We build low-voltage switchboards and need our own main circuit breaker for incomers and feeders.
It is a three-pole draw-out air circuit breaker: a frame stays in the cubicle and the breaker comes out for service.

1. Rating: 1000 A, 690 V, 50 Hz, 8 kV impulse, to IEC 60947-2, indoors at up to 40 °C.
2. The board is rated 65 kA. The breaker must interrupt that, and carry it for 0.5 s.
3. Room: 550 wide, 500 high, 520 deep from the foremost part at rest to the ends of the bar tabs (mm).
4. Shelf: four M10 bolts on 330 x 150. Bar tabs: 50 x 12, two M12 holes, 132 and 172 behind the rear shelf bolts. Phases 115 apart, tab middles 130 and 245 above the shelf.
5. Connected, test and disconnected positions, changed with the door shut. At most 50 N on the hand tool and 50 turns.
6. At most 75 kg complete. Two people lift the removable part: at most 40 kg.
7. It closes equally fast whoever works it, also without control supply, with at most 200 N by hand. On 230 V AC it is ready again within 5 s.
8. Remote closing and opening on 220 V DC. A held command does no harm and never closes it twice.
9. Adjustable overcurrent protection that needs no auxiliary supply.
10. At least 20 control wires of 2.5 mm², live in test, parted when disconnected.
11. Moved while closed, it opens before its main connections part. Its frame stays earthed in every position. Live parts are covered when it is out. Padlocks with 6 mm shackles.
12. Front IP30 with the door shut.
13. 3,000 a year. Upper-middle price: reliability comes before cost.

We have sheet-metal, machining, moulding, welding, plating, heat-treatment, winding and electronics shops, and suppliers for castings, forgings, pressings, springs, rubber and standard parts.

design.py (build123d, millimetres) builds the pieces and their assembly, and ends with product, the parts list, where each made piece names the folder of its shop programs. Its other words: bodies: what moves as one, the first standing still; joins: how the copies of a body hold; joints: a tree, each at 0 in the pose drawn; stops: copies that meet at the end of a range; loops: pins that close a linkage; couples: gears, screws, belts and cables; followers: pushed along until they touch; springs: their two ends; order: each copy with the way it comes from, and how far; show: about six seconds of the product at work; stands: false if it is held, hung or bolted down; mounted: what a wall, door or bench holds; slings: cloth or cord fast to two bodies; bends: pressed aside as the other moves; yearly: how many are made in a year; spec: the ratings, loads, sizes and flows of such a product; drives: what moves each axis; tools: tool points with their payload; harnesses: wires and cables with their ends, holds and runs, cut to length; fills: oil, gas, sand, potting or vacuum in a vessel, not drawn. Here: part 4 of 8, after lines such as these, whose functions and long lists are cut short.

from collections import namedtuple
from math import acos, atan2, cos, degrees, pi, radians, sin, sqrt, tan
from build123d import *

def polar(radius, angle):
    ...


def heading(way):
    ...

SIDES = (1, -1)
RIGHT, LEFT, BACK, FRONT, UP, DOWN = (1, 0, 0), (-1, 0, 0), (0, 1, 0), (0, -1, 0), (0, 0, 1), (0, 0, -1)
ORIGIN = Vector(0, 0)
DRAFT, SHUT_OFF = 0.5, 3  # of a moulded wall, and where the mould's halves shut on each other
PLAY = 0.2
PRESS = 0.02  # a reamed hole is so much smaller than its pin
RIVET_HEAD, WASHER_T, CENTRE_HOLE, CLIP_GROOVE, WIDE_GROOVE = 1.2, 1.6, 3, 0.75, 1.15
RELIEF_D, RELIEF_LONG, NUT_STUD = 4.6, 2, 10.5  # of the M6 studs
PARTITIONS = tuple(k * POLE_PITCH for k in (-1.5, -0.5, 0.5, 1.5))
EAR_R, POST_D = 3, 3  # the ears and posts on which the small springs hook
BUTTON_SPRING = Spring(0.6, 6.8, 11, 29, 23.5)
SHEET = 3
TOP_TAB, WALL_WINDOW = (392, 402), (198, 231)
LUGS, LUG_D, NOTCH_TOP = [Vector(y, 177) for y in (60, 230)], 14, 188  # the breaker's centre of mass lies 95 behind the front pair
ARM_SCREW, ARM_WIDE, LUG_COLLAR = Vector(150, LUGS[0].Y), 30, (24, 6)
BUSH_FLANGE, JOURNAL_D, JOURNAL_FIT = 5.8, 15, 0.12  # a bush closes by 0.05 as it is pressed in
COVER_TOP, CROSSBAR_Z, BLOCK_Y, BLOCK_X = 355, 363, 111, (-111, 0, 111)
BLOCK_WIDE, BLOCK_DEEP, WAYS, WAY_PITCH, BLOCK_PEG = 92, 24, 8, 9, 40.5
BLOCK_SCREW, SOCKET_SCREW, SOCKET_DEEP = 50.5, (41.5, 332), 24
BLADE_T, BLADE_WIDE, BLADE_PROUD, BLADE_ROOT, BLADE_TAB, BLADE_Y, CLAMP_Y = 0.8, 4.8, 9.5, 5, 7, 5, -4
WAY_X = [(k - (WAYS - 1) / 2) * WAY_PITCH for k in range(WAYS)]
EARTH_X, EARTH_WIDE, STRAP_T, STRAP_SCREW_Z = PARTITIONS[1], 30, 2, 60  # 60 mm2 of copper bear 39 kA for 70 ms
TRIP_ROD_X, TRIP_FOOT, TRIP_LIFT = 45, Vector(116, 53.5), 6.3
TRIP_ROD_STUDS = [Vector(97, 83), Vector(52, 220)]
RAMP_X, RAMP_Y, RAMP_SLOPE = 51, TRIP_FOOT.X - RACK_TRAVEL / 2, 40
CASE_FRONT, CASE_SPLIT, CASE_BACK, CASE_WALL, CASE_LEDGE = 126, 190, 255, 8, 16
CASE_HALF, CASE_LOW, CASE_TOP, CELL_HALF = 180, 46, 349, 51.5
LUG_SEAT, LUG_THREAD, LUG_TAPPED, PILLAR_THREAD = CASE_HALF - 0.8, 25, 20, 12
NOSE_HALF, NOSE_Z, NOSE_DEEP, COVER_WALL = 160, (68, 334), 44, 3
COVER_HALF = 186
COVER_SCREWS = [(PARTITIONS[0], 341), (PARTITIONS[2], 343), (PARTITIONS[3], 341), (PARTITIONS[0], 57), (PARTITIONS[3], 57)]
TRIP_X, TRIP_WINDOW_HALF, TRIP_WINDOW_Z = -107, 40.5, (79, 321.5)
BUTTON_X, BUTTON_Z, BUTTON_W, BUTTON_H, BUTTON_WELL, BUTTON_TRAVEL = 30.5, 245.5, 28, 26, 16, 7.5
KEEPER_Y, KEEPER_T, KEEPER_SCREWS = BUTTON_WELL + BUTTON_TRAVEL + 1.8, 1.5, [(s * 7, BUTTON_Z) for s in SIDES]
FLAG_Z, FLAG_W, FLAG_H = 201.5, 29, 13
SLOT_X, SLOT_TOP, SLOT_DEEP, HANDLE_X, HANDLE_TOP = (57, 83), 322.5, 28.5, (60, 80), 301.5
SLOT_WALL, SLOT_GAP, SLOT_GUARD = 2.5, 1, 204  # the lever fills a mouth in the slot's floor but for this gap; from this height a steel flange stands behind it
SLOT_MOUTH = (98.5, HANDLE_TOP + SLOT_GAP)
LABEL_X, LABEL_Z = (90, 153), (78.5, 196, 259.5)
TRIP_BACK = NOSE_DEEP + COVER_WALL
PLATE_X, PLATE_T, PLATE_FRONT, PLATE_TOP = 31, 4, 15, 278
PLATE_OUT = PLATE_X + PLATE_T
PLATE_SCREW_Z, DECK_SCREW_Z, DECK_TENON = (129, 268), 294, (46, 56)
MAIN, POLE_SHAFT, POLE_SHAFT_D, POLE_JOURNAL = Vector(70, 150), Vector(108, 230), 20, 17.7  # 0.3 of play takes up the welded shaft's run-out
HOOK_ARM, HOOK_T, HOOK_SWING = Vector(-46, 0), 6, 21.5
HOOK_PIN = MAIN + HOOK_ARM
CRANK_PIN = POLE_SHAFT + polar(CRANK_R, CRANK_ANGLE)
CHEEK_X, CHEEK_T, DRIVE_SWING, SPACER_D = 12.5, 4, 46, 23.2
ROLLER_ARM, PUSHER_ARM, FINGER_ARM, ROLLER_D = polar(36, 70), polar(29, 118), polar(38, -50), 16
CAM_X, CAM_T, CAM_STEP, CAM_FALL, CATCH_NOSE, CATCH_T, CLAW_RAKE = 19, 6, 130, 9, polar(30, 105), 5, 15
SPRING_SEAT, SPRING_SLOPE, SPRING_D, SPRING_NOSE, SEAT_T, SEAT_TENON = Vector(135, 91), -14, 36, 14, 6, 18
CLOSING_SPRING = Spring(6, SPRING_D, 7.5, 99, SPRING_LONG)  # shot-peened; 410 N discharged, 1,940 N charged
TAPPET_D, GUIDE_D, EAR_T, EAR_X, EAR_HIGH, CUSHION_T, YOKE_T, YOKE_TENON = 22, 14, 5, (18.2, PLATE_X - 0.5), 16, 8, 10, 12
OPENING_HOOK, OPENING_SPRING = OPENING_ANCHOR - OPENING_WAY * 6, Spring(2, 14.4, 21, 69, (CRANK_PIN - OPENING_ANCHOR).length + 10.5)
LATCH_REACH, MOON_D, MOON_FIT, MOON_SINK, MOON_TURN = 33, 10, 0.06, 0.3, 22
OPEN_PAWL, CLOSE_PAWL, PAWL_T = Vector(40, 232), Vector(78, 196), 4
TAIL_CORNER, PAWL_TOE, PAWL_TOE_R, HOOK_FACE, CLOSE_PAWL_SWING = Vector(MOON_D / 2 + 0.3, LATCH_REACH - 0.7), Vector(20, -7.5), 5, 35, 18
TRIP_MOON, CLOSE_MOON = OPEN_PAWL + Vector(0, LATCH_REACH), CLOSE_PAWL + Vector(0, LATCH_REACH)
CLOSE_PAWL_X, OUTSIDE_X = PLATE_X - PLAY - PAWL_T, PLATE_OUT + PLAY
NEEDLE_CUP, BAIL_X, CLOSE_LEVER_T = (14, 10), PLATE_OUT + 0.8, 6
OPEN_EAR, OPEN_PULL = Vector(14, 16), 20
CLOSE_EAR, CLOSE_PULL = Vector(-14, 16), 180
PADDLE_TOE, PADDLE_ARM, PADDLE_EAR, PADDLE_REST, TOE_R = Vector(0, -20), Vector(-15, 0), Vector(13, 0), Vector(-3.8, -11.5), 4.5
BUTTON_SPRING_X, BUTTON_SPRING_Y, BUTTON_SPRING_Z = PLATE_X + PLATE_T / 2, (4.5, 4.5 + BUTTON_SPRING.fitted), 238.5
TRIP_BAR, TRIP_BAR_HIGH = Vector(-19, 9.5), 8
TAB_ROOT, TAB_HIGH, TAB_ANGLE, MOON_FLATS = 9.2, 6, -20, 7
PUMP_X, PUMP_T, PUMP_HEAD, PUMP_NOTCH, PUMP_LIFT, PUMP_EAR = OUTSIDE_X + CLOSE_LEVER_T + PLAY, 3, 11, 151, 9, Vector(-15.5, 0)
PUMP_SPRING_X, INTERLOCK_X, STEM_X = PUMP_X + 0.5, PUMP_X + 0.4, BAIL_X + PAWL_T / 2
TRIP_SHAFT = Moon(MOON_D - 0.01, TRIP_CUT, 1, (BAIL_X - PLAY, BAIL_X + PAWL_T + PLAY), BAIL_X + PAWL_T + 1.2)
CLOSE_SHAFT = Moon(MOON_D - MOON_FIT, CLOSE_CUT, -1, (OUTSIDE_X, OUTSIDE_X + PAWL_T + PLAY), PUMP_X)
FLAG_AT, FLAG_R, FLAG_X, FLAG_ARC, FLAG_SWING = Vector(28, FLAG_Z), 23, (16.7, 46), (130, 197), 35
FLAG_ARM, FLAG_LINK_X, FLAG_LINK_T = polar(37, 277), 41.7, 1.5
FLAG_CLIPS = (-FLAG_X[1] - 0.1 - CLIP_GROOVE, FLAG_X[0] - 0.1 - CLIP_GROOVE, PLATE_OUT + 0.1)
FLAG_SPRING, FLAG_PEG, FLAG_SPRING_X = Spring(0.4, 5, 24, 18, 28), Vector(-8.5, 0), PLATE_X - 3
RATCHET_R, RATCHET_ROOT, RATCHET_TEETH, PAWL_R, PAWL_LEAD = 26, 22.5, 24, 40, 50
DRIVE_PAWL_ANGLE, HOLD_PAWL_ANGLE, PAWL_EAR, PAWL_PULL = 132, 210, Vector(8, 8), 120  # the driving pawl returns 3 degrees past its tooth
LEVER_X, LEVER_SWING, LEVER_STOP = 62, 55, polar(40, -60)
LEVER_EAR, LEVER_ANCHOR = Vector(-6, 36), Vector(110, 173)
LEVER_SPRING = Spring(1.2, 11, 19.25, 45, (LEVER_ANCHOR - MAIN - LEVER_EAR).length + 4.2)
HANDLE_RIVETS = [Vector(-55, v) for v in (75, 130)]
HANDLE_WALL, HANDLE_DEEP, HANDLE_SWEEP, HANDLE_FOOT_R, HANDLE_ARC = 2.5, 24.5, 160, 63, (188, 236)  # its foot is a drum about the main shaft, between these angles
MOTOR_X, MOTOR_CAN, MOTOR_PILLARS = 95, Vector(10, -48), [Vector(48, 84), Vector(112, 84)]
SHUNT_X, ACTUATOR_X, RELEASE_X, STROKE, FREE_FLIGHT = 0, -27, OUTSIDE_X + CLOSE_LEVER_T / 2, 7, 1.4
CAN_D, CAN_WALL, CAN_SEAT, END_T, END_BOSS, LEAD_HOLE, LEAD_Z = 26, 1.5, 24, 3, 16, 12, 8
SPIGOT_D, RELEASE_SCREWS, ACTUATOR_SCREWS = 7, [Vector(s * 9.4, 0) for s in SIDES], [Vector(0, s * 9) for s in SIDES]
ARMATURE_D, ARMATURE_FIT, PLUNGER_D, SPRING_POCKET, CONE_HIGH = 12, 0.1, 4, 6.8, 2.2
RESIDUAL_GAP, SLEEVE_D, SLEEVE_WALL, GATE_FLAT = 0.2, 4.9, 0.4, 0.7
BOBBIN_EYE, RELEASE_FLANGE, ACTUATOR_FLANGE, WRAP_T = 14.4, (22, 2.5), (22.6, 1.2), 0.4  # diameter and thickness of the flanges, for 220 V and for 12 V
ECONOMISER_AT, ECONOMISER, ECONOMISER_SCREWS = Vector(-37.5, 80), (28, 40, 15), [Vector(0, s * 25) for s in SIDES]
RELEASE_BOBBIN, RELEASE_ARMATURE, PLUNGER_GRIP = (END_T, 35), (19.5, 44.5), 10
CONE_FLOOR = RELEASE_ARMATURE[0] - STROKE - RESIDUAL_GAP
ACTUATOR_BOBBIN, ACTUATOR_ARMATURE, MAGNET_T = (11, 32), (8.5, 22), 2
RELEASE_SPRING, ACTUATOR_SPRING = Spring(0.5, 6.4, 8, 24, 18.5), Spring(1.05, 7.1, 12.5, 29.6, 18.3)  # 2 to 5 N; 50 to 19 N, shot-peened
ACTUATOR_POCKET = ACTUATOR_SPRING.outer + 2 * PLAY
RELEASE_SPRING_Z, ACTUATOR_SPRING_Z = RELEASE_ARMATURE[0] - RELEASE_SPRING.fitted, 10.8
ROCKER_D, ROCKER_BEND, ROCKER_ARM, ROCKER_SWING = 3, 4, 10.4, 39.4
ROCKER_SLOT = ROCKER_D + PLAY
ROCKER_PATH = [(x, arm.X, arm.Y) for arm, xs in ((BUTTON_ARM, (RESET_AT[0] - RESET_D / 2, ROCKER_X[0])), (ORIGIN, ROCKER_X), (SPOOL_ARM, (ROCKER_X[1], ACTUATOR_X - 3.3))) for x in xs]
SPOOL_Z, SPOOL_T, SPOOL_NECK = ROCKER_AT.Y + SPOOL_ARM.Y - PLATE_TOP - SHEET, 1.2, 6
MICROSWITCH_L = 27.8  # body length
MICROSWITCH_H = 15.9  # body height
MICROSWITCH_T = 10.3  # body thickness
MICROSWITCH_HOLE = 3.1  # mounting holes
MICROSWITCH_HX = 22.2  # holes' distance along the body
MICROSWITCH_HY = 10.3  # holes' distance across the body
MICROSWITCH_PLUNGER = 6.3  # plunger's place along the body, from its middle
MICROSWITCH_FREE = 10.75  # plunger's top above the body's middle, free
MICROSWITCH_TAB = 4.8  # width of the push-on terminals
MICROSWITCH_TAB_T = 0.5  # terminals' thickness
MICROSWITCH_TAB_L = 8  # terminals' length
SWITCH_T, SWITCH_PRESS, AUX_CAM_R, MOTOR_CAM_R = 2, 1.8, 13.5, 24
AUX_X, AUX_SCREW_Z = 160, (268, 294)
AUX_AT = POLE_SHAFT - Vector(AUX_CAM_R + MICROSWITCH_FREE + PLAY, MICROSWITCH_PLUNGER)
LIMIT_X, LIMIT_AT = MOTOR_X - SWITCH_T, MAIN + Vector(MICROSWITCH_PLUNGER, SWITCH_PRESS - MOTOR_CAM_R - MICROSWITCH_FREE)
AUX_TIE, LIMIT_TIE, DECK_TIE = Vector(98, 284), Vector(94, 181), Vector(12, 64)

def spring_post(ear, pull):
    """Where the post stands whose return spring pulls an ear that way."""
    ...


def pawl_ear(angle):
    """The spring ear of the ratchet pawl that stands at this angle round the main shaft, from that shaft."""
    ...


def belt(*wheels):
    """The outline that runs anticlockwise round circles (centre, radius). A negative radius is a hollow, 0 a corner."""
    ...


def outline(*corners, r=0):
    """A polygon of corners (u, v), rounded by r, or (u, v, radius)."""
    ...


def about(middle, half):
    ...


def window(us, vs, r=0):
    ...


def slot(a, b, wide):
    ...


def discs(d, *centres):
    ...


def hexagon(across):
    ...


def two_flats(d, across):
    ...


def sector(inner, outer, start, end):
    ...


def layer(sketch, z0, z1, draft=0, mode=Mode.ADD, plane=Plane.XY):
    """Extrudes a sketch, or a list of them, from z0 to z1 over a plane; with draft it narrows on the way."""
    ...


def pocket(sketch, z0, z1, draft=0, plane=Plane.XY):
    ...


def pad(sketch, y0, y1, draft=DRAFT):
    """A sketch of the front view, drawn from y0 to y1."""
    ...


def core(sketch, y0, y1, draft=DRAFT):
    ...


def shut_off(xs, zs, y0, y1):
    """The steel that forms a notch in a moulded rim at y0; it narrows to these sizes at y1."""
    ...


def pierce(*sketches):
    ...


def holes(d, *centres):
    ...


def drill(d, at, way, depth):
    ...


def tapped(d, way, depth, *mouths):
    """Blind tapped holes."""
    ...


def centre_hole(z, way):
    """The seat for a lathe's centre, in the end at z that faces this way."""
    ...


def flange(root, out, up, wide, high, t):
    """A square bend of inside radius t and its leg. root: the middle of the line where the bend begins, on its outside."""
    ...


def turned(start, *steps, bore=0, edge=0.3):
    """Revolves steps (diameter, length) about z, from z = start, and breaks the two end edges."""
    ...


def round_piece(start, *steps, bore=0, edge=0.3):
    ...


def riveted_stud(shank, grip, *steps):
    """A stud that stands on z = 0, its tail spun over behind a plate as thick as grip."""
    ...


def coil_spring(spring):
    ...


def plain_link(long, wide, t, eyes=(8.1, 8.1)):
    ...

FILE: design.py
def make_drive_pin():
    """Riveted between the cheeks: one pushes the toggle, the other carries the roller that the spring presses."""
    end = [(6, CHEEK_T), (8, RIVET_HEAD)]
    return round_piece(-CHEEK_X - CHEEK_T - RIVET_HEAD, *reversed(end), (8, 2 * CHEEK_X), *end)


def make_roller_stud():
    return riveted_stud(6, CHEEK_T, (8, 7), (11, 1.4))


def make_cam_roller():
    with BuildPart() as roller:
        turned(0.1, (12, 2.5), (ROLLER_D, 5.8), bore=8.1)
        drill(11.5, (0, 0, 6.9), UP, 2)
    return roller.part


def make_spring_roller():
    return round_piece(PLAY - CHEEK_X, (ROLLER_D, 2 * (CHEEK_X - PLAY)), bore=8.1)


def make_spring_cap():
    """A tappet that slides on the guide."""
    with BuildPart() as cap:
        turned(-SPRING_NOSE, (21, SPRING_NOSE - EAR_T - 2), (TAPPET_D + 1.5, 2), (TAPPET_D, EAR_T + 55), edge=0.5)
        drill(GUIDE_D + 0.1, (0, 0, -7), UP, 62)
    return cap.part


def make_spring_plate():
    """Welded to the cap; the spring bears on it at z = 0. Its ears pass under the cams and land on the buffers."""
    with BuildPart() as plate:
        with BuildSketch():
            Circle(SPRING_D / 2)
            add(window(about(0, EAR_X[1]), (0, EAR_HIGH), 1.5))
        extrude(amount=-EAR_T)
        holes(TAPPET_D + 0.1, ORIGIN)
    return plate.part


def make_closing_buffer():
    """Polyurethane of 95 Shore A. The two take 7 J from the spring and its cap in 2 of travel."""
    with BuildPart() as buffer:
        extrude(window(about(0, (EAR_X[1] - EAR_X[0]) / 2), (0, EAR_HIGH), 1.5), CUSHION_T)
    return buffer.part


def make_buffer_yoke():
    """Backs the two buffers; the drive lever swings through it, and its tenons stand in the side plates."""
    with BuildPart() as yoke:
        with BuildSketch():
            add(window(about(0, PLATE_X), (-2, EAR_HIGH + 10), 2))
            add(window(about(0, PLATE_OUT), about(EAR_HIGH / 2, YOKE_TENON / 2)))
            add(window(about(0, EAR_X[0]), (-10, EAR_HIGH + 1), 1.5), mode=Mode.SUBTRACT)
        extrude(amount=YOKE_T)
    return yoke.part


def make_spring_guide():
    return riveted_stud(12, SEAT_T, (TAPPET_D, 10), (GUIDE_D, 63))


def make_spring_seat():
    """Its two tenons stand in the side plates."""
    with BuildPart() as seat:
        with BuildSketch():
            add(window(about(0, PLATE_X - 2 * PLAY), about(0, SPRING_D / 2), 3))
            Rectangle(2 * PLATE_OUT, SEAT_TENON - PLAY)
        extrude(amount=SEAT_T)
        holes(12.1, ORIGIN)
    return seat.part


def make_closing_spring():
    return coil_spring(CLOSING_SPRING)


def make_opening_spring():
    return coil_spring(OPENING_SPRING)


def pawl_crest(first, last):
    """The end of a latch pawl's tail is an arc about its pivot, so the half-moon that rests on it can't hold the pawl back."""
    return sector(TAIL_CORNER.length - 2, TAIL_CORNER.length, heading(first), heading(last))


def make_opening_pawl():
    """The hook's nose lifts its round toe on an arm of 12, whatever the friction up to 0.4; the half-moon holds its tail."""
    heel = polar(TAIL_CORNER.length, 64)
    with BuildPart() as pawl:
        with BuildSketch():
            add(belt((ORIGIN, 9), (PAWL_TOE, PAWL_TOE_R), ((15, 5.5), -3), ((15, 21), -3), (heel, 0), (TAIL_CORNER, 0), ((TAIL_CORNER.X - 3, 24), -3)))
            add(pawl_crest(heel, TAIL_CORNER))
            add(slot(OPEN_EAR - Vector(6, 0), OPEN_EAR, 2 * EAR_R))
        extrude(amount=HOOK_T)
        holes(10.1, ORIGIN)
        holes(2.5, OPEN_EAR)
    return pawl.part


def make_closing_pawl():
    """Its claw stops the main shaft's catch until the closing half-moon lets its tail go; the rake eases the load on the half-moon."""
    corner, heel = Vector(-TAIL_CORNER.X, TAIL_CORNER.Y), polar(TAIL_CORNER.length, 121)
    claw = MAIN + CATCH_NOSE - CLOSE_PAWL - polar(4.05, CLAW_RAKE)
    tip, root = [claw + polar(long, 90 + CLAW_RAKE) for long in (-1.8, 7.8)]
    with BuildPart() as pawl:
        with BuildSketch():
            add(outline((tip.X, tip.Y, 0.5), (root.X, root.Y, 3), (8, -9, 7), (8, 6, 6), (0.7 * corner.X, 0.7 * corner.Y, 3), corner, heel, (heel.X, 13, EAR_R), (-12, 13, 1), (-12, 4, 4),
                        (claw.X - 9, -4, 5), (claw.X - 7.5, claw.Y + 1, 2)))
            add(pawl_crest(corner, heel))
        extrude(amount=PAWL_T)
        holes(8.1, ORIGIN)
        holes(2.5, CLOSE_EAR)
    return pawl.part


def half_moon(moon, *head):
    """A latch shaft, cut just past its middle where the pawl's tail passes. One end has flats for a lever, and a groove for its clip."""
    way, (seat, end), tail = moon.way, moon.flats, CLIP_GROOVE + 1.4
    steps = [head, (moon.d, moon.neck + end), (6, CLIP_GROOVE), (MOON_FLATS, tail - CLIP_GROOVE)]
    turned(-moon.neck - head[1] if way > 0 else -end - tail, *steps[::way])
    pocket(window(about(0, MOON_D), (-MOON_D, MOON_SINK)), *moon.cut)
    pocket([window(about(0, MOON_D), (s * MOON_FLATS / 2, s * MOON_D)) for s in SIDES], way * seat, way * end)
    centre_hole(way * (end + tail), way)


def make_trip_shaft():
    """It runs in needle bearings, so that only the pawl rubs on it, however hard a short circuit loads the latch."""
    with BuildPart() as shaft:
        half_moon(TRIP_SHAFT, 13, 1.5)
    return shaft.part


def pump_notch():
    return window((PUMP_HEAD - 4, 2 * PUMP_HEAD), (0, 2 * PUMP_HEAD), 1.6).rotate(Axis.Z, PUMP_NOTCH - MOON_TURN)


def make_closing_shaft():
    """The anti-pump pawl turns it by the notch in its head."""
    with BuildPart() as shaft:
        half_moon(CLOSE_SHAFT, 2 * PUMP_HEAD, PAWL_T)
        pocket(pump_notch(), PUMP_X, PUMP_X + PAWL_T)
    return shaft.part


def latch_lever(*arms):
    with BuildSketch() as lever:
        Circle(8)
        for end, radius in arms:
            add(slot(ORIGIN, end, 4.5))
            add(discs(2 * radius, end))
    return lever.sketch


def make_paddle():
    """Its spring returns the closing shaft, and its toe rests on a post."""
    with BuildPart() as paddle:
        extrude(latch_lever((PADDLE_TOE, TOE_R), (PADDLE_EAR, EAR_R)), PAWL_T)
        pierce(two_flats(MOON_D + 0.1, MOON_FLATS + 0.05).rotate(Axis.Z, MOON_TURN))
        holes(2.5, PADDLE_EAR)
    return paddle.part


def make_closing_lever():
    """Loose on the closing shaft. The ON button pushes its toe, the closing release its arm."""
    with BuildPart() as lever:
        extrude(latch_lever((-PADDLE_TOE, TOE_R), (-PADDLE_ARM, TOE_R)), CLOSE_LEVER_T)
        holes(MOON_D + 0.1, ORIGIN)
        holes(POST_D, -PADDLE_TOE)
    return lever.part


def make_anti_pump_pawl():
    """From the closing shaft. It couples the closing lever to the shaft, but is lifted out by its tail while the breaker is closed, and by its horn
    while a trip command lasts. It drops in again only once the closing command has ended."""
    pivot, knee, inner = -PADDLE_TOE, Vector(-14, 37.8), PUMP_HEAD + 0.5
    with BuildPart() as pawl:
        with BuildSketch():
            add(sector(inner, inner + 4, 105, 180))
            add(window((PUMP_HEAD - 1.8, inner + 1), (0.15, 3)).rotate(Axis.Z, PUMP_NOTCH))
            add(discs(2 * EAR_R, PUMP_EAR))
            add(belt((polar(inner + 0.5, 82), 0), (pivot, 4), (knee, 2.2), ((-24.5, 37.1), 1.5), ((-18, 33.6), -2), (polar(inner + 3, 125), 0), (polar(inner, 105), 0)))
            add(sector(inner, inner + 5.5, 42, 92).rotate(Axis(pivot, UP), PUMP_LIFT))
        extrude(amount=PUMP_T)
        holes(POST_D + 0.1, pivot)
        holes(2.5, PUMP_EAR)
    return pawl.part


def make_interlock_cam():
    """As it stands on the pole shaft of the closed breaker."""
    with BuildPart() as cam:
        with BuildSketch():
            Circle(AUX_CAM_R)
            add(belt(((-7, 8), 3.5), ((-16.5, 13.1), 2.5)))
        extrude(amount=PUMP_T)
        holes(POLE_SHAFT_D + 0.1, ORIGIN)
    return cam.part


def make_auxiliary_cam():
    """Its lobe, along x, presses an auxiliary switch while the breaker is closed."""
    with BuildPart() as cam:
        extrude(belt((ORIGIN, AUX_CAM_R), ((AUX_CAM_R + PLAY + SWITCH_PRESS - 8, 0), 8)), PAWL_T)
        holes(POLE_SHAFT_D + 0.1, ORIGIN)
    return cam.part


def make_trip_paddle():
    """A bail across the mechanism. The OFF button pushes its toe, the shunt release and the trip actuator its bar, the trip rod the tab on its right leg.
    That leg alone locates it on the shaft, so its width is free."""
    root, wide = TRIP_BAR + Vector(1.5 * PAWL_T, -TRIP_BAR_HIGH / 2), 2 * (BAIL_X + PAWL_T)
    web = outline((root.X, root.Y - TRIP_BAR_HIGH / 2), (-7, -2), (-4, 5), (3, 7), (-5, TRIP_BAR.Y, 8), (root.X, TRIP_BAR.Y))
    with BuildPart() as paddle:
        layer([web, latch_lever((PADDLE_TOE, TOE_R), (PADDLE_EAR, EAR_R))], 0, PAWL_T)
        layer([web, latch_lever(), window((0, TAB_ROOT), about(0, TAB_HIGH / 2)).rotate(Axis.Z, TAB_ANGLE)], wide - PAWL_T, wide)
        for z, up in ((0, UP), (wide, DOWN)):
            flange(root + Vector(0, 0, z), LEFT, up, TRIP_BAR_HIGH, wide / 2, PAWL_T)
        flange(polar(TAB_ROOT, TAB_ANGLE) + Vector(0, 0, wide - PAWL_T), polar(1, TAB_ANGLE), UP, TAB_HIGH, 16, PAWL_T)
        holes(MOON_D + 0.1, ORIGIN)
        holes(2.5, PADDLE_EAR)
        pocket(two_flats(MOON_D + 0.1, MOON_FLATS + 0.05).rotate(Axis.Z, -MOON_TURN), wide - PAWL_T, wide)
    return paddle.part


def make_trip_rod():
    """The roller at its foot rides over the cradle's ramp between test and connected, so a closed breaker opens before its terminals meet or leave the jaws."""
    top, (lower, upper) = TRIP_MOON.Y + Vector(TAB_ROOT + 2 * PAWL_T, -TAB_HIGH / 2).rotate(Axis.Z, TAB_ANGLE).Y - PLAY, TRIP_ROD_STUDS
    sole, heel = TRIP_FOOT.Y - 6.5, TRIP_FOOT.X + 7
    foot = [(lower.X + 4, sole, 6), (heel, sole, 6), (heel, 62, 5), (lower.X + 8, 69, 4)]
    back = [(lower.X + 8, 95, 6), (76, 100, 6), (76, 112, 6), (upper.X + 6, 132, 6), (upper.X + 6, 198, 6), (upper.X + 7.5, 206, 6), (upper.X + 7.5, top, 1.5)]
    front = [(upper.X - 8, top, 1.5), (upper.X - 8, 128, 6), (60, 108, 6), (60, 88, 10)]
    with BuildPart() as rod:
        extrude(outline(*foot, *back, *front), SHEET)
        pierce(*[slot(at - Vector(0, TRIP_LIFT + 0.5), at - Vector(0, 0.1), 8.2) for at in TRIP_ROD_STUDS])
        holes(6.1, TRIP_FOOT)
    return rod.part


def make_trip_rod_stud():
    return riveted_stud(6, PLATE_T, (11, TRIP_ROD_X - PLAY - PLATE_OUT), (8, SHEET + 2 * PLAY), (6, CLIP_GROOVE), (8, 1.4))


def ratchet_wheel(missing):
    step = 360 / RATCHET_TEETH
    faces = [HOLD_PAWL_ANGLE + PAWL_LEAD + 1 + (k - 5) * step for k in range(missing, RATCHET_TEETH)]
    with BuildPart() as wheel:
        with BuildSketch():
            Circle(RATCHET_ROOT)
            for face in faces:
                add(outline(polar(RATCHET_ROOT - 1, face), polar(RATCHET_R, face), polar(RATCHET_R, face + 1.5), polar(RATCHET_ROOT - 1, face + step - 1)))
        extrude(amount=PAWL_T)
        pierce(two_flats(JOURNAL_D, 12.05))
    return wheel.part


def make_holding_ratchet():
    return ratchet_wheel(0)


def make_driving_ratchet():
    """Where its teeth are missing, the lever idles once the spring is charged."""
    return ratchet_wheel(4)


def make_ratchet_pawl():
    """From its pivot, with the main shaft toward -x."""
    shaft = Vector(-PAWL_R, 0)
    with BuildPart() as pawl:
        with BuildSketch():
            add(belt((ORIGIN, 7), (shaft + polar(RATCHET_R + 5, PAWL_LEAD - 1), 0), (shaft + polar(RATCHET_ROOT + 0.05, PAWL_LEAD), 0), (shaft + polar(RATCHET_R + 1.2, PAWL_LEAD - 12), 0)))
            add(slot(ORIGIN, PAWL_EAR, 2 * EAR_R))
        extrude(amount=PAWL_T)
        holes(8.1, ORIGIN)
        holes(2.5, PAWL_EAR)
    return pawl.part


def make_shaft_spacer():
    return round_piece(0, (20, LEVER_X - BUSH_FLANGE - PLAY - OUTSIDE_X - PAWL_T), bore=JOURNAL_D + 0.1)


def make_charging_arm():
    """From the main shaft; a post in its curved slot ends the stroke both ways."""
    stop, reach = heading(LEVER_STOP) + 360, LEVER_STOP.length
    with BuildPart() as arm:
        with BuildSketch():
            add(sector(0, reach + 8, 200, stop))
            add(belt((polar(reach + 8, 200), 0), (LEVER_STOP, 8), (ORIGIN, 14), ((0, 24), -7), (LEVER_EAR, EAR_R), ((-28, 66), -20), ((-52, 136), 4), ((-58, 136), 4), ((-32, 41), 30)))
        extrude(amount=PLATE_T)
        pierce(sector(reach - 4.1, reach + 4.1, stop - LEVER_SWING, stop))
        holes(8.2, LEVER_STOP, polar(reach, stop - LEVER_SWING))
        holes(19, ORIGIN)
        holes(6.1, polar(PAWL_R, DRIVE_PAWL_ANGLE))
        holes(4.1, *HANDLE_RIVETS)
        holes(POST_D, spring_post(pawl_ear(DRIVE_PAWL_ANGLE), DRIVE_PAWL_ANGLE + PAWL_PULL))
        holes(2.5, LEVER_EAR)
    return arm.part


def make_lever_spring():
    return coil_spring(LEVER_SPRING)


def make_release_deck():
    """Lies on the side plates and carries the two releases and the trip actuator."""
    fold = CASE_FRONT - 2 * SHEET
    right = [(52, 7, 4), (52, 96, 4), (66, 108, 4), (66, fold, 0)]
    with BuildPart() as deck:
        extrude(outline(*right, *[(-x, y, r) for x, y, r in reversed(right)]), SHEET)
        holes(SPIGOT_D + 0.3, *[(x, y) for x, y, _ in release_places()])
        holes(3.4, *[(x, y) for x, y, _ in solenoid_screws()])
        holes(3, *[ECONOMISER_AT + at for at in ECONOMISER_SCREWS])
        tie_slots(DECK_TIE, 90)
        pierce(window((PLATE_X - 0.15, PLATE_OUT + 0.15), (DECK_TENON[0] - 1, DECK_TENON[1] + 1)))
        flange((0, fold, 0), BACK, UP, 132, 25, SHEET)
        for x in PARTITIONS[1:3]:
            drill(6.6, (x, CASE_FRONT, DECK_SCREW_Z - PLATE_TOP), FRONT, SHEET)
    return deck.part


def release_places():
    """Shunt release, trip actuator and closing release, on top of the deck."""
    trip, close = (TRIP_MOON + TRIP_BAR).X, (CLOSE_MOON - PADDLE_ARM).X
    return [(x, y, PLATE_TOP + SHEET) for x, y in ((SHUNT_X, trip), (ACTUATOR_X, trip), (RELEASE_X, close))]


def solenoid_screws():
    return [Vector(at) + hole for at, pattern in zip(release_places(), (RELEASE_SCREWS, ACTUATOR_SCREWS, RELEASE_SCREWS)) for hole in pattern]


def solenoid_can(low, high):
    """Closes the flux path round a bobbin between these heights; the two ends are pressed into its seats."""
    with BuildPart() as can:
        turned(low - END_T, (CAN_D, high - low + 2 * END_T), bore=CAN_D - 2 * CAN_WALL, edge=0)
        for z, way in ((low, DOWN), (high, UP)):
            drill(CAN_SEAT, (0, 0, z), way, END_T)
        drill(LEAD_HOLE, (0, 0, low + LEAD_Z), BACK, CAN_D)
    return can.part


def solenoid_bobbin(low, high, d, t):
    eye, rim, waist, lean = BOBBIN_EYE / 2, d / 2, ARMATURE_D / 2 + 0.03, 0.1
    mouth = waist + (high - low) / 2 * tan(radians(DRAFT))
    lower, upper = [[(mouth, z), (rim, z + s * lean), (rim, z + s * (t - lean)), (eye, z + s * t)] for z, s in zip((low, high), SIDES)]
    with BuildPart() as bobbin:
        with BuildSketch(Plane.XZ):
            add(outline(*lower, *reversed(upper), (waist, (low + high) / 2)))
        revolve(axis=Axis.Z)
        pocket(outline((rim - GATE_FLAT, 0), (rim - GATE_FLAT - lean, -rim / 2), (d, 0), (rim - GATE_FLAT - lean, rim / 2)), low, high)  # room for the gate's scar
    return bobbin.part


def solenoid_coil(low, high, d, t):
    return round_piece(low + t, (d - PLAY, high - low - 2 * t), bore=BOBBIN_EYE, edge=0)


def make_release_can():
    return solenoid_can(*RELEASE_BOBBIN)

def make_release_bobbin():
    return solenoid_bobbin(*RELEASE_BOBBIN, *RELEASE_FLANGE)


def make_release_coil():
    return solenoid_coil(*RELEASE_BOBBIN, *RELEASE_FLANGE)


def make_coil_wrap():
    """Glass tape over the winding and both flanges; it parts them from the can and anchors the leads."""
    (low, high), bore = RELEASE_BOBBIN, RELEASE_FLANGE[0]
    with BuildPart() as wrap:
        turned(low, (bore + 2 * WRAP_T, high - low), bore=bore, edge=0)
        drill(LEAD_HOLE / 2, (0, 0, low + LEAD_Z), BACK, CAN_D)
    return wrap.part


def make_economiser():
    """Gives each release its full voltage for 80 ms, and then only a holding current for as long as the command lasts."""
    wide, long, high = ECONOMISER
    with BuildPart() as module:
        extrude(window(about(0, wide / 2), about(0, long / 2), 2), high)
        layer(slot(*ECONOMISER_SCREWS, 10), 0, 2.5)
        holes(3.4, *ECONOMISER_SCREWS)
    return module.part


def make_release_spring():
    return coil_spring(RELEASE_SPRING)


def make_actuator_can():
    return solenoid_can(*ACTUATOR_BOBBIN)


def make_actuator_bobbin():
    return solenoid_bobbin(*ACTUATOR_BOBBIN, *ACTUATOR_FLANGE)


def make_actuator_coil():
    return solenoid_coil(*ACTUATOR_BOBBIN, *ACTUATOR_FLANGE)


def make_actuator_spring():
    return coil_spring(ACTUATOR_SPRING)


def make_release_pole():
    """Its hollow cone evens the pull over the stroke."""
    tip, top = SPRING_POCKET / 2, CONE_FLOOR + CONE_HIGH
    with BuildPart() as pole:
        turned(-SHEET, (SPIGOT_D, SHEET), (CAN_SEAT + 2 * PRESS, END_T), (ARMATURE_D, top - END_T), bore=PLUNGER_D + PLAY, edge=0.2)
        drill(SPRING_POCKET, (0, 0, top), DOWN, top - RELEASE_SPRING_Z)
        holes(3, *RELEASE_SCREWS)
        with BuildSketch(Plane.XZ):
            add(outline((0, CONE_FLOOR), (tip, CONE_FLOOR), (tip + CONE_HIGH, top), (0, top)))
        revolve(axis=Axis.Z, mode=Mode.SUBTRACT)
    return pole.part


def make_residual_sleeve():
    """Stops the armature short of the pole, so that it lets go when the current ends."""
    return round_piece(0, (SLEEVE_D, RELEASE_SPRING.fitted - STROKE), bore=SLEEVE_D - 2 * SLEEVE_WALL, edge=0)


def make_release_cap():
    """Guides the armature and leads the flux into it."""
    low, top = RELEASE_BOBBIN[1], RELEASE_ARMATURE[1]
    with BuildPart() as cap:
        turned(low, (CAN_SEAT + 2 * PRESS, END_T), (END_BOSS, top + 1.5 - low - END_T), bore=3)  # vented
        drill(ARMATURE_D, (0, 0, low), UP, top - low)
    return cap.part


def make_release_armature():
    (low, top), tip, r = RELEASE_ARMATURE, SPRING_POCKET / 2, (ARMATURE_D - ARMATURE_FIT) / 2
    with BuildPart() as armature:
        with BuildSketch(Plane.XZ):
            add(outline((0, low), (tip, low), (r, low + r - tip), (r, top - 0.3), (r - 0.3, top), (0, top)))
        revolve(axis=Axis.Z)
        drill(PLUNGER_D - PRESS, (0, 0, low), UP, PLUNGER_GRIP + 2)
    return armature.part


def make_actuator_nose():
    """Guides the armature, leads the flux out of it, and stops it when fired."""
    top = ACTUATOR_BOBBIN[0]
    with BuildPart() as nose:
        turned(-SHEET, (SPIGOT_D, SHEET), (CAN_SEAT - 0.5, top - END_T), (CAN_SEAT + 2 * PRESS, END_T), bore=PLUNGER_D + PLAY)
        drill(ARMATURE_D, (0, 0, top), DOWN, top - ACTUATOR_ARMATURE[0] + STROKE)
        tapped(3, UP, 5, *ACTUATOR_SCREWS)
    return nose.part


def make_actuator_armature():
    """The magnet holds it on the core with 62 N against its spring, until the coil's pulse opposes the flux."""
    low, top = ACTUATOR_ARMATURE
    with BuildPart() as armature:
        turned(low, (ARMATURE_D - ARMATURE_FIT, top - low), bore=PLUNGER_D - PRESS)
        drill(ACTUATOR_POCKET, (0, 0, top), DOWN, top - ACTUATOR_SPRING_Z)
    return armature.part


def make_actuator_core():
    low, top = ACTUATOR_ARMATURE[1], ACTUATOR_BOBBIN[1] - MAGNET_T
    with BuildPart() as pole:
        turned(low, (ARMATURE_D, top - low), bore=PLUNGER_D + PLAY)
        drill(ACTUATOR_POCKET, (0, 0, low), UP, ACTUATOR_SPRING_Z + ACTUATOR_SPRING.fitted - low)
    return pole.part


def make_actuator_magnet():
    return round_piece(ACTUATOR_BOBBIN[1] - MAGNET_T, (ARMATURE_D, MAGNET_T), bore=6, edge=0)


def make_actuator_lid():
    return round_piece(ACTUATOR_BOBBIN[1], (CAN_SEAT + 2 * PRESS, END_T), bore=PLUNGER_D + PLAY)


def make_actuator_spool():
    return round_piece(SPOOL_Z - ROCKER_SLOT / 2 - SPOOL_T, (END_BOSS, SPOOL_T), (SPOOL_NECK, ROCKER_SLOT), (END_BOSS, SPOOL_T), bore=PLUNGER_D - PRESS)


def make_reset_rocker():
    with BuildPart() as rocker:
        with BuildLine() as path:
            FilletPolyline(*ROCKER_PATH, radius=ROCKER_BEND)
        with BuildSketch(Plane(ROCKER_PATH[0], z_dir=RIGHT)):
            Circle(ROCKER_D / 2)
        sweep(path=path.line)
    return rocker.part


def plunger_rod(tip, top):
    """A push rod that carries no flux; tip: the height of what it strikes."""
    reach = PLATE_TOP + SHEET - tip
    return round_piece(-reach, (PLUNGER_D, reach + top))


def make_shunt_plunger():
    return plunger_rod(TRIP_MOON.Y + TRIP_BAR.Y, RELEASE_ARMATURE[0] + PLUNGER_GRIP)


def make_closing_plunger():
    """It gathers speed and pull before it strikes the closing lever."""
    return plunger_rod(CLOSE_MOON.Y + TOE_R + FREE_FLIGHT, RELEASE_ARMATURE[0] + PLUNGER_GRIP)


def make_actuator_plunger():
    return plunger_rod(TRIP_MOON.Y + TRIP_BAR.Y, SPOOL_Z + ROCKER_SLOT / 2 + SPOOL_T)


def make_motor():
    """Gear motor, from the main shaft, its mounting plate on z = 0."""
    ears = [at - MAIN for at in MOTOR_PILLARS]
    with BuildPart() as motor:
        extrude(belt((ORIGIN, 33), (ears[0], 8), (ears[1], 8)), 3)
        layer(belt((ORIGIN, 32), (MOTOR_CAN, 26)), 3, 32)
        layer(discs(48, MOTOR_CAN), 32, 78)
        layer(discs(18, MOTOR_CAN), 78, 82)
        holes(6.6, *ears)
        drill(26.1, (0, 0, 0), UP, 30)
    return motor.part


def make_motor_output():
    """Past the cam's crest the shaft runs 12 degrees ahead in its bore, so the motor has stopped before it could bear on the closing pawl."""
    with BuildPart() as sleeve:
        turned(-2, (26, 31.9))
        for turn in (-12, 3):
            pierce(two_flats(JOURNAL_D, 12.05).rotate(Axis.Z, turn))
        holes(12.2, ORIGIN)
    return sleeve.part


def make_motor_cam():
    """On the main shaft. Its lobe stops the motor past the charging cam's crest, and lets the switch go as the breaker closes."""
    long, middle = [x - LEVER_X - PLATE_T - PLAY - PAWL_T for x in (LIMIT_X - PLAY, LIMIT_X - MICROSWITCH_T / 2)]
    low, lobe, ramp = MOTOR_CAM_R - SWITCH_PRESS - PLAY, (267, 271), 282
    with BuildPart() as cam:
        layer([discs(2 * low, ORIGIN), sector(0, MOTOR_CAM_R, *lobe), outline(ORIGIN, polar(MOTOR_CAM_R, lobe[1]), polar(low, ramp))], *about(middle, 1.5))
        for end in (0, long):
            layer(discs(20, ORIGIN), middle, end, DRAFT)
        pocket(two_flats(JOURNAL_D + 0.4, 12.45), 0, long, DRAFT)
    return cam.part


def tie_slots(at, turn=0):
    """Two slots that leave a bridge for a cable tie."""
    pierce(*[window(about(s * 4, 1.3), about(0, 2.5), 0.5).moved(Location(at, turn)) for s in SIDES])


def make_limit_plate():
    """Clamped under the motor; it carries the end-of-charge switch and the wires, and its flange shuts the cover's slot behind the lever."""
    screws = [LIMIT_AT + Vector(MICROSWITCH_HX, MICROSWITCH_HY) * s / 2 for s in SIDES]
    fold, low, high = SLOT_DEEP + SLOT_WALL + SLOT_GAP + 2 * SWITCH_T, SLOT_GUARD, SLOT_MOUTH[1] + SLOT_WALL
    leg = [screws[1] + Vector(-3, 4), Vector(fold + 10, MAIN.Y - 10), Vector(fold + 10, low + 5)]
    with BuildPart() as plate:
        with BuildSketch():
            add([belt(*[(at, 8) for at in MOTOR_PILLARS], *[(at, 5) for at in screws]), slot(MOTOR_PILLARS[1], LIMIT_TIE, 16)])
            add([slot(a, b, 14) for a, b in zip(leg, leg[1:])])
            add(outline((fold, low), LIMIT_TIE + Vector(0, -14), LIMIT_TIE + Vector(4, 6.5), (LIMIT_TIE.X - 12, LIMIT_TIE.Y + 10, 10), (fold + 14, low + 30, 20), (fold + 14, high, 4), (fold, high)))
        extrude(amount=SWITCH_T)
        holes(6.4, *MOTOR_PILLARS)
        holes(3, *screws)
        tie_slots(LIMIT_TIE)
        flange((fold, (low + high) / 2, SWITCH_T), LEFT, DOWN, high - low, MOTOR_X - SLOT_X[0], SWITCH_T)
    return plate.part


def make_switch_bracket():
    """Reaches from the case over the pole shaft to the auxiliary switches."""
    fold, (low, high) = CASE_FRONT - 2 * SWITCH_T, (AUX_SCREW_Z[0] - 8, AUX_SCREW_Z[1] + 8)
    front, back = about(AUX_AT.X, 10)
    with BuildPart() as bracket:
        extrude(outline((front, AUX_AT.Y - 16, 3), (back, AUX_AT.Y - 16, 3), (back, low - 12, 5), (fold - 12, low, 5), (fold, low), (fold, high), (front, high, 10)), SWITCH_T)
        holes(3, *[AUX_AT + Vector(MICROSWITCH_HY, -MICROSWITCH_HX) * s / 2 for s in SIDES])
        tie_slots(AUX_TIE, 90)
        flange((fold, (low + high) / 2, 0), RIGHT, UP, high - low, CASE_HALF - AUX_X, SWITCH_T)
        for z in AUX_SCREW_Z:
            drill(5.5, (CASE_FRONT, z, PARTITIONS[3] - AUX_X), LEFT, SWITCH_T)
    return bracket.part


def make_microswitch_body():
    mid = MICROSWITCH_T / 2
    with BuildPart() as body:
        with Locations((0, 0, mid)):
            Box(MICROSWITCH_L, MICROSWITCH_H, MICROSWITCH_T)
        fillet(body.edges().filter_by(Axis.Z), 1)
        with Locations(*[(s * MICROSWITCH_HX / 2, -s * MICROSWITCH_HY / 2, mid) for s in (-1, 1)]):
            Cylinder(MICROSWITCH_HOLE / 2, MICROSWITCH_T, mode=Mode.SUBTRACT)
        with Locations((0, 0, MICROSWITCH_T)):
            Box(14, 8, 0.5, mode=Mode.SUBTRACT)  # the sunk field for the ratings
        with Locations(Location((MICROSWITCH_PLUNGER, MICROSWITCH_H / 2, mid), (90, 0, 0))):
            Cylinder(1.7, 12, mode=Mode.SUBTRACT)
        with Locations((-9, -MICROSWITCH_H / 2 - MICROSWITCH_TAB_L / 2 + 0.5, mid)):
            Box(MICROSWITCH_TAB_T, MICROSWITCH_TAB_L + 1, MICROSWITCH_TAB)  # common
        with Locations(*[(MICROSWITCH_L / 2 + MICROSWITCH_TAB_L / 2 - 0.5, y, mid) for y in (4.5, -1.5)]):
            Box(MICROSWITCH_TAB_L + 1, MICROSWITCH_TAB_T, MICROSWITCH_TAB)  # normally closed, normally open
        with Locations(Location((-9, -MICROSWITCH_H / 2 - MICROSWITCH_TAB_L + 3, mid), (0, 90, 0))):
            Cylinder(0.8, 3, mode=Mode.SUBTRACT)
        with Locations(Location((MICROSWITCH_L / 2 + MICROSWITCH_TAB_L - 3, 1.5, mid), (90, 0, 0))):
            Cylinder(0.8, 9, mode=Mode.SUBTRACT)
    return body.part


def make_microswitch_plunger():
    with BuildPart() as plunger:
        with Locations(Location((MICROSWITCH_PLUNGER, MICROSWITCH_FREE, MICROSWITCH_T / 2), (90, 0, 0))):
            Cylinder(1.6, 6, align=(Align.CENTER, Align.CENTER, Align.MIN))
        fillet(plunger.edges().group_by(Axis.Y)[-1], 1)
    return plunger.part


def pillar(long, stud):
    """Hexagon bar, with an M6 stud below z = 0 and an M6 hole in its top."""
    with BuildPart() as post:
        extrude(hexagon(10), long)
        turned(-stud, (6, stud - RELIEF_LONG), (RELIEF_D, RELIEF_LONG + 1), edge=0.6)
        tapped(6, DOWN, 12, (0, 0, long))
    return post.part


def make_motor_pillar():
    return pillar(LIMIT_X - PLATE_OUT, NUT_STUD)


def make_cover_pillar():
    return pillar(CASE_FRONT - TRIP_BACK, PILLAR_THREAD)


def make_flag_rod():
    lands = [after - before - CLIP_GROOVE for before, after in zip(FLAG_CLIPS, FLAG_CLIPS[1:])] + [1.5]
    return round_piece(FLAG_CLIPS[0] - 1.5, (6, 1.5), *[step for land in lands for step in ((5, CLIP_GROOVE), (6, land))])


def make_flag_link():
    return plain_link((CRANK_PIN - FLAG_AT - FLAG_ARM).length, 9, FLAG_LINK_T, (4.2, 5.1))


def make_socket_block():
    """The breaker's half of a control connector, dead when it is parted; its top on z = 0; two ears bear on the case."""
    back, half, roof, ends = CASE_FRONT - BLOCK_Y, BLOCK_DEEP / 2, -2, -14
    pegs, screw_z = [(s * BLOCK_PEG, 0) for s in SIDES], SOCKET_SCREW[1] - COVER_TOP
    with BuildPart() as block:
        layer(window(about(0, BLOCK_WIDE / 2), about(0, half)), 0, ends, DRAFT)
        layer(window(about(0, WAY_X[-1] + 5.3), about(0, half - 0.3)), ends, -SOCKET_DEEP, DRAFT)
        layer([window((s * (WAY_X[-1] + 4), s * BLOCK_WIDE / 2), (half - 0.7, back + 1)) for s in SIDES], 0, screw_z - 5, DRAFT)
        pierce(window(about(0, BLOCK_WIDE), (back, back + 2)))
        pocket(discs(6.5, *pegs), 0, ends, DRAFT)
        pocket(discs(8.5, *pegs), 0, -1.8, 35)  # leads the peg in
        pocket([window(about(x, 3.3), (s * 5, s * (half - 2.3))) for x, _ in pegs for s in SIDES], ends, roof, DRAFT)
        pocket([window(about(x, 3.4), ys) for x in WAY_X for ys in ((2.3 - half, BLADE_Y - 6.5), about(BLADE_Y, 3.8))], -SOCKET_DEEP, roof, DRAFT)
        pocket([window(about(x, BLADE_T / 2), about(BLADE_Y, BLADE_ROOT - 0.04)) for x in WAY_X], -SOCKET_DEEP, BLADE_ROOT - SOCKET_DEEP)
        pocket([window(about(x, BLADE_T / 2 + 0.4), about(BLADE_Y, BLADE_WIDE / 2 + 0.3)) for x in WAY_X], 0, roof, 1)
        core(discs(4.5, *[(s * SOCKET_SCREW[0], screw_z) for s in SIDES]), back, half - 1, 0)
    return block.part


def make_control_blade():
    """Drawn in the side view from the block's top. It is held at its root alone, so it finds its fork; below is a 4.8 x 0.8 tab to IEC 61210."""
    root, tab, half = BLADE_ROOT - SOCKET_DEEP, -SOCKET_DEEP - BLADE_TAB, BLADE_WIDE / 2
    right = [(half - 0.8, tab, 0), (half, tab + 1, 0), (half, -SOCKET_DEEP, 0.4), (BLADE_ROOT, -SOCKET_DEEP, 0.4), (BLADE_ROOT, root, 0.4), (half, root, 0.5), (half, BLADE_PROUD, 1.5)]
    with BuildPart() as blade:
        extrude(outline(*right, *[(-u, v, r) for u, v, r in reversed(right)]), BLADE_T / 2, both=True)
        holes(1.4, (0, tab + 3.2))
    return blade.part


# ---------------------------------------------------------------- Breaker: cover and controls


def cover_notches():
    """In the cover's rim: for the socket blocks, the front lugs, the trip ramp and the earth strap."""
    floor = about(CASE_LOW, 6)
    with BuildPart() as notches:
        for x in BLOCK_X:
            shut_off(about(x, BLOCK_WIDE / 2 + 1), (COVER_TOP - 8, COVER_TOP + 4), CASE_FRONT, BLOCK_Y - BLOCK_DEEP / 2 - 1)
        for s in SIDES:
            shut_off(about(s * COVER_HALF, 6), about(LUGS[0].Y, LUG_COLLAR[0] / 2 + 0.5), CASE_FRONT, LUGS[0].X - LUG_COLLAR[0] / 2 - 0.5)
        shut_off((TRIP_ROD_X - 2, RAMP_X + 7), floor, CASE_FRONT, RAMP_Y - 29)
        shut_off(about(EARTH_X, EARTH_WIDE / 2 + 1), floor, CASE_FRONT, CASE_FRONT - PLATE_T - STRAP_T - 1)
    return notches.part


def make_cover():
    wall, inside = COVER_WALL, NOSE_DEEP + COVER_WALL
    flare = NOSE_DEEP * tan(radians(1))
    buttons = [(about(s * BUTTON_X, BUTTON_W / 2), about(BUTTON_Z, BUTTON_H / 2)) for s in SIDES]
    with BuildPart() as cover:
        pad(window(about(0, COVER_HALF + 0.7), (CASE_LOW - 0.7, COVER_TOP + 0.2), 4), CASE_FRONT, NOSE_DEEP)
        pad(window(about(0, NOSE_HALF + flare), (NOSE_Z[0] - flare, NOSE_Z[1] + flare), 2.5), NOSE_DEEP, 0, 1)
        chamfer(cover.faces().sort_by(Axis.Y)[0].edges(), 0.6)
        core(window(about(0, COVER_HALF + 0.7 - wall), (CASE_LOW - 0.7 + wall, COVER_TOP + 0.2 - wall), 2), CASE_FRONT, inside)
        core(window(about(0, NOSE_HALF + flare - wall), (NOSE_Z[0] - flare + wall, NOSE_Z[1] + flare - wall), 1.5), inside, wall, 1)
        # a bevel in the right edge clears the cradle's interlock window
        bevel = [Vector(174, NOSE_DEEP), Vector(COVER_HALF + 1, NOSE_DEEP), Vector(COVER_HALF + 1, 86)]
        layer(outline(bevel[0] - Vector(wall, 0), bevel[1] - Vector(wall, 0), bevel[2] - Vector(wall, 0)), WALL_WINDOW[0] - wall, WALL_WINDOW[1] + 10 + wall)
        pocket(outline(*bevel), WALL_WINDOW[0], WALL_WINDOW[1] + 10)
        # the charging lever's slot, and the mouth in its floor, which passes over the lever
        pad(window((SLOT_X[0] - SLOT_WALL, SLOT_X[1] + SLOT_WALL), (NOSE_Z[0] + 1, SLOT_TOP + SLOT_WALL)), wall, SLOT_DEEP + SLOT_WALL)
        core(window(SLOT_X, (NOSE_Z[0] + wall, SLOT_TOP)), 0, SLOT_DEEP)
        core(window((HANDLE_X[0] - SLOT_GAP, HANDLE_X[1] + SLOT_GAP), SLOT_MOUTH), SLOT_DEEP, SLOT_DEEP + SLOT_WALL)
        # windows and button wells
        core(window(about(TRIP_X, TRIP_WINDOW_HALF + 0.3), TRIP_WINDOW_Z, 1), 0, wall, 5)
        for s, (xs, zs) in zip(SIDES, buttons):
            pad(window((xs[0] - 2, xs[1] + 2), (zs[0] - 2, zs[1] + 2), 2), wall, BUTTON_WELL)
            core(window(xs, zs, 1), BUTTON_WELL, 0)
            core(window(about(s * BUTTON_X, FLAG_W / 2), about(FLAG_Z, FLAG_H / 2), 1), 0, wall, 10)
            core(discs(3, (0, BUTTON_Z + s * 16)), 0, 1.2, 0)  # for a button guard; blind, to keep a probe out
        pad(discs(6, *KEEPER_SCREWS), wall, KEEPER_Y)
        core(discs(2.4, *KEEPER_SCREWS), KEEPER_Y, KEEPER_Y - 12)
        # knock-outs for a key lock, an operations counter and a door interlock, and the label's field
        core(window(about(-BUTTON_X, 14), about(286, 14), 0.6), 0, 0.8, 5)
        pad(discs(25, (-BUTTON_X, 285)), 0.8, 0.1, 5)
        core(window(LABEL_X, LABEL_Z[::2], 1), 0, 0.4, 5)
        core(window((LABEL_X[0] + 0.5, LABEL_X[1] - 0.5), (LABEL_Z[1], LABEL_Z[2] - 0.5), 1), 0.4, 0.7, 5)
        core(window((99, 117), (179, 191.5), 0.6), 0.4, 1.1, 5)
        pad(window((100, 114), (180, 190.5), 0.6), 1.1, 0.6, 5)
        core(window((-183, -164), (245, 284), 1), NOSE_DEEP, NOSE_DEEP + 1, 5)
        for span in ((-160, -114), (-110, -63), (-43, 43), (63, 110), (114, 160)):  # rebates for the terminals' number strips
            core(window(span, (COVER_TOP - 2, COVER_TOP + 2)), NOSE_DEEP, NOSE_DEEP + 1.2, 0)
        add(cover_notches(), mode=Mode.SUBTRACT)
        core(discs(6.6, *COVER_SCREWS), NOSE_DEEP, inside, 0)
    return cover.part


def button_notch():
    with BuildPart() as notch:
        pad(window(about(0, BUTTON_W), (9, BUTTON_H)), BUTTON_WELL + 1.5, BUTTON_WELL - 4.5)  # passes the trip bar
    return notch.part


def push_button(s, toe):
    """A hollow key about its middle, whose stem reaches back to the paddle's toe."""
    half_w, half_h, rim = BUTTON_W / 2 - 0.3, BUTTON_H / 2 - 0.3, BUTTON_WELL + 1.5
    stem_x, stem_z, floor = s * (STEM_X - BUTTON_X), toe.Y - BUTTON_Z, BUTTON_SPRING_Y[0]
    peg = (s * (BUTTON_SPRING_X - BUTTON_X), BUTTON_SPRING_Z - BUTTON_Z)
    with BuildPart() as button:
        pad(window(about(0, half_w), about(0, half_h), 1.2), BUTTON_WELL, 2)
        fillet(button.faces().sort_by(Axis.Y)[0].edges(), 0.8)
        layer(outline((2, -BUTTON_H), (BUTTON_WELL, -BUTTON_H), (BUTTON_WELL, half_h), (2, half_h - 0.2, 4)), -BUTTON_W, BUTTON_W, mode=Mode.INTERSECT, plane=Plane.YZ)  # its brow rolls back
        pad(window(about(0, half_w + 1.5), about(0, half_h + 1.5), 1), BUTTON_WELL, rim, 0)
        core(window(about(0, half_w - 2), about(0, half_h - 2), 1), rim, floor)
        pad(window(about(stem_x, 2), about(stem_z - s * 0.7, 4)), floor, toe.X - TOE_R)
        pad(window(about(0, half_w - 1), about(stem_z, 0.8)), floor, BUTTON_WELL)
        pad(discs(BUTTON_SPRING.outer - 2 * BUTTON_SPRING.wire, peg), floor, floor + 8)  # grips the spring's end coil
        core(discs(2.4, peg), floor + 8, floor)
        add(button_notch(), mode=Mode.SUBTRACT)
    return button.part


def make_off_button():
    return push_button(-1, TRIP_MOON + PADDLE_TOE)


def make_on_button():
    return push_button(1, CLOSE_MOON - PADDLE_TOE)


def make_button_spring():
    return coil_spring(BUTTON_SPRING)


def make_button_keeper():
    """Keeps both buttons in the cover while it is off."""
    with BuildPart() as keeper:
        extrude(window(about(0, BUTTON_X - BUTTON_W / 2 + 3), about(BUTTON_Z, 5), 1.5), KEEPER_T)
        holes(3.2, *KEEPER_SCREWS)
    return keeper.part


def flag_drum(hub):
    """A web on z = 0 with its hub, and the curved face that carries the two signs."""
    layer(sector(0, FLAG_R - 1, *FLAG_ARC), 0, 2)
    layer(sector(FLAG_R - 2.4, FLAG_R, *FLAG_ARC), 0, FLAG_X[1] - FLAG_X[0], 0.8)
    layer(discs(10.5, ORIGIN), 0, hub, DRAFT)
    pocket(discs(6.2, ORIGIN), 0, hub, -DRAFT)


def make_position_flag():
    with BuildPart() as flag:
        layer(slot(ORIGIN, FLAG_ARM, 8), 0, 2.6)
        layer(discs(4, FLAG_ARM), 2.6, FLAG_X[1] - PLATE_OUT - 0.5, DRAFT)
        flag_drum(FLAG_X[1] - PLATE_OUT - 0.1)
    return flag.part


def make_charge_flag():
    with BuildPart() as flag:
        layer(slot(ORIGIN, HOOK_PIN + ROLLER_ARM - FLAG_AT - Vector(8.55, 0), 5), 0, 2)  # feels the cam roller's hub
        layer(discs(POST_D, FLAG_PEG), 2, PLATE_X - FLAG_X[0] - 0.3, 0.8)
        flag_drum(PLATE_X - FLAG_X[0] - 0.1)
    return flag.part


def make_flag_spring():
    return coil_spring(FLAG_SPRING)


def handle_front(wall, beyond):
    """The corners of the lever's face, so far inside its skin: a straight grip that sweeps into a drum about the main shaft, and runs straight on beyond it."""
    front, r, half = COVER_WALL - MAIN.X + wall, HANDLE_FOOT_R - wall, (HANDLE_ARC[1] - HANDLE_ARC[0]) / 2
    lean = radians(HANDLE_ARC[0])
    knee, heel = (r - front * cos(lean)) / sin(lean), polar(r / cos(radians(half)), HANDLE_ARC[0] + half)
    return [(front, HANDLE_TOP - MAIN.Y - wall, 3.5 - wall), (front, knee, HANDLE_SWEEP - wall), (heel.X, heel.Y, r), Vector(r, beyond).rotate(Axis.Z, HANDLE_ARC[1])]
